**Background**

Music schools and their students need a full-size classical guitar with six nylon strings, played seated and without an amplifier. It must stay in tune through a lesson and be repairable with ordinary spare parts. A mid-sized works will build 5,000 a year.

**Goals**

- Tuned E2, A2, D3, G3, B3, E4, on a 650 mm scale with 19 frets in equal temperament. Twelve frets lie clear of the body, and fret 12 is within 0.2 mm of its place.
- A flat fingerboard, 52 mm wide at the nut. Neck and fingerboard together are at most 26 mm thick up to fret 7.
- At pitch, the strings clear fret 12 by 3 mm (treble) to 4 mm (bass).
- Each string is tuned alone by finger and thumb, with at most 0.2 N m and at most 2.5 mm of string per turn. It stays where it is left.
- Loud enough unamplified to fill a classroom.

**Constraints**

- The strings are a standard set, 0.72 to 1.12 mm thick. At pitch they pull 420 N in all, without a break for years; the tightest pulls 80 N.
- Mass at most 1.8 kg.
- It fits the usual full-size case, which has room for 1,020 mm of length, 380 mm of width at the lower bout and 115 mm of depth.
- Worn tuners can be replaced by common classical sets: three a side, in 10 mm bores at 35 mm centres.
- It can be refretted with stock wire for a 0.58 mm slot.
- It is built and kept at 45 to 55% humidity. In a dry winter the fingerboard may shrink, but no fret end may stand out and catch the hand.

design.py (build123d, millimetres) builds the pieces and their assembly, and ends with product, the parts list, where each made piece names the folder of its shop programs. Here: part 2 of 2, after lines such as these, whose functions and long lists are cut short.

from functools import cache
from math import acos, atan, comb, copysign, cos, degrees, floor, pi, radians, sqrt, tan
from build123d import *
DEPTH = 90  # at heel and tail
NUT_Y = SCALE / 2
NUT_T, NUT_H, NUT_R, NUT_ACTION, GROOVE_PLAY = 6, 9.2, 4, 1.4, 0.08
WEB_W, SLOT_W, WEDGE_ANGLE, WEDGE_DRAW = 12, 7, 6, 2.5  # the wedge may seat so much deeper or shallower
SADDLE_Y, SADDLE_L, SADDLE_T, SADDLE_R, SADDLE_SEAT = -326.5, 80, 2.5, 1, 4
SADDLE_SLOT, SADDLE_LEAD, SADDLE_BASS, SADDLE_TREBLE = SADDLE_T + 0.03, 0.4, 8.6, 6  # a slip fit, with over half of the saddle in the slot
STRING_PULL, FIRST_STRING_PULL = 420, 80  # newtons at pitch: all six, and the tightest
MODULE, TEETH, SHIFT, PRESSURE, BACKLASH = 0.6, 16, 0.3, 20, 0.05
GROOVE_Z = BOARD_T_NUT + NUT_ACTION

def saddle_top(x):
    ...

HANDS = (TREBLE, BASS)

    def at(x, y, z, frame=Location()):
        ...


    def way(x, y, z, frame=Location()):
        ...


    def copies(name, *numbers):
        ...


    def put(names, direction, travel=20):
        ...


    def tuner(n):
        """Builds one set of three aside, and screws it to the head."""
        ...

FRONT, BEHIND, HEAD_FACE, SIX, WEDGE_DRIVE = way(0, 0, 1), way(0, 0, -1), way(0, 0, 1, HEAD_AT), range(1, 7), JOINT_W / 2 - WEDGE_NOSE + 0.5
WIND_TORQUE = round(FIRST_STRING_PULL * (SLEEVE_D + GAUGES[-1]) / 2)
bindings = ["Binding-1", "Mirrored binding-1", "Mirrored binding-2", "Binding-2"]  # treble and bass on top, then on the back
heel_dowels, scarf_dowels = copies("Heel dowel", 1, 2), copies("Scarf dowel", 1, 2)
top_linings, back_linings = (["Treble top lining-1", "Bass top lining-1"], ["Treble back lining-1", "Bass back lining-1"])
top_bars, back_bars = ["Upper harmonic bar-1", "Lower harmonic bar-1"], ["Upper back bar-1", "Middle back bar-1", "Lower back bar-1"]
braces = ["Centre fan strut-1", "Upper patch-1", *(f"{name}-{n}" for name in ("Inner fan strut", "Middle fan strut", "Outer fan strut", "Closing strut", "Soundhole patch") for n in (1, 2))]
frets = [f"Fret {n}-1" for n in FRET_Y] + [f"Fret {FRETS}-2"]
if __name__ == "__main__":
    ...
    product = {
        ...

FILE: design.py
        "order": [
            {"put": ["Soundboard-1"]}, put("Rosette-1", FRONT), put(braces, BEHIND), put(top_bars, BEHIND),
            {"group": "neck", "steps": [{"put": ["Neck-1"]}, put(scarf_dowels, HEAD_FACE), put("Head-1", HEAD_FACE), put(heel_dowels, BEHIND), put("Heel-1", BEHIND), put("Head overlay-1", HEAD_FACE)]},
            # the overlay is routed flush with the head, and the glued-up neck is sanded as one
            # the neck seats in the soundboard's cut-out; in the mould, the sides stand on the soundboard, which still overhangs them elsewhere
            put("@neck", BEHIND), put("Tail block-1", BEHIND), put(copies("Side", 1, 2), BEHIND, 100),
            *({"put": [f"Wedge-{n}"], "path": [way(hand * WEDGE_DRIVE, -WEDGE_DRIVE * tan(radians(WEDGE_ANGLE)), 0), way(0, 0, -100)]} for n, hand in zip((1, 2), HANDS)),
            put(top_linings, BEHIND, 100), put(back_linings, BEHIND),
            {"group": "back", "steps": [{"put": ["Back-1"]}, put(back_bars, FRONT)]}, put("@back", BEHIND),
            # the closed box goes on the router, which takes off the overhang and cuts the rebates, stopping clear of neck and heel
            put("Tail strip-1", way(0, -1, 0)), *(put(binding, face) for binding, face in zip(bindings, (FRONT, FRONT, BEHIND, BEHIND))), put("Heel cap-1", BEHIND),
            put("Fingerboard-1", FRONT), put(frets, FRONT),
            # the frets are levelled and crowned; the whole guitar is scraped flush, sanded and lacquered, with the board and the bridge's place masked
            put("Bridge-1", FRONT), *tuner(0), *tuner(1), put(["Nut-1", "Saddle-1"], FRONT),
        ],
        "show": [{"move": {f"button {k}": 720}, "seconds": 1} for k in SIX],
        "stands": False,
        "spec": {
            "size": [None, DEPTH + SADDLE_SEAT + SADDLE_BASS, None],
            "grams": 1550,
            "work": [{"drive": "button 1", "by": "finger", "out": "wind 1", "travel": 360 / TEETH, "newtons": WIND_TORQUE}],
            "loads": [{"on": "Bridge-1", "newtons": STRING_PULL, "way": way(0, 1, 0), "at": at(0, SADDLE_Y, SADDLE_SEAT + saddle_top(0))},
                      {"on": "Head-1", "newtons": STRING_PULL, "way": way(0, -1, 0), "at": at(0, NUT_Y + NUT_T, GROOVE_Z)},
                      {"joint": "wind 1", "newton_metres": WIND_TORQUE / 1000}],
        },
    }
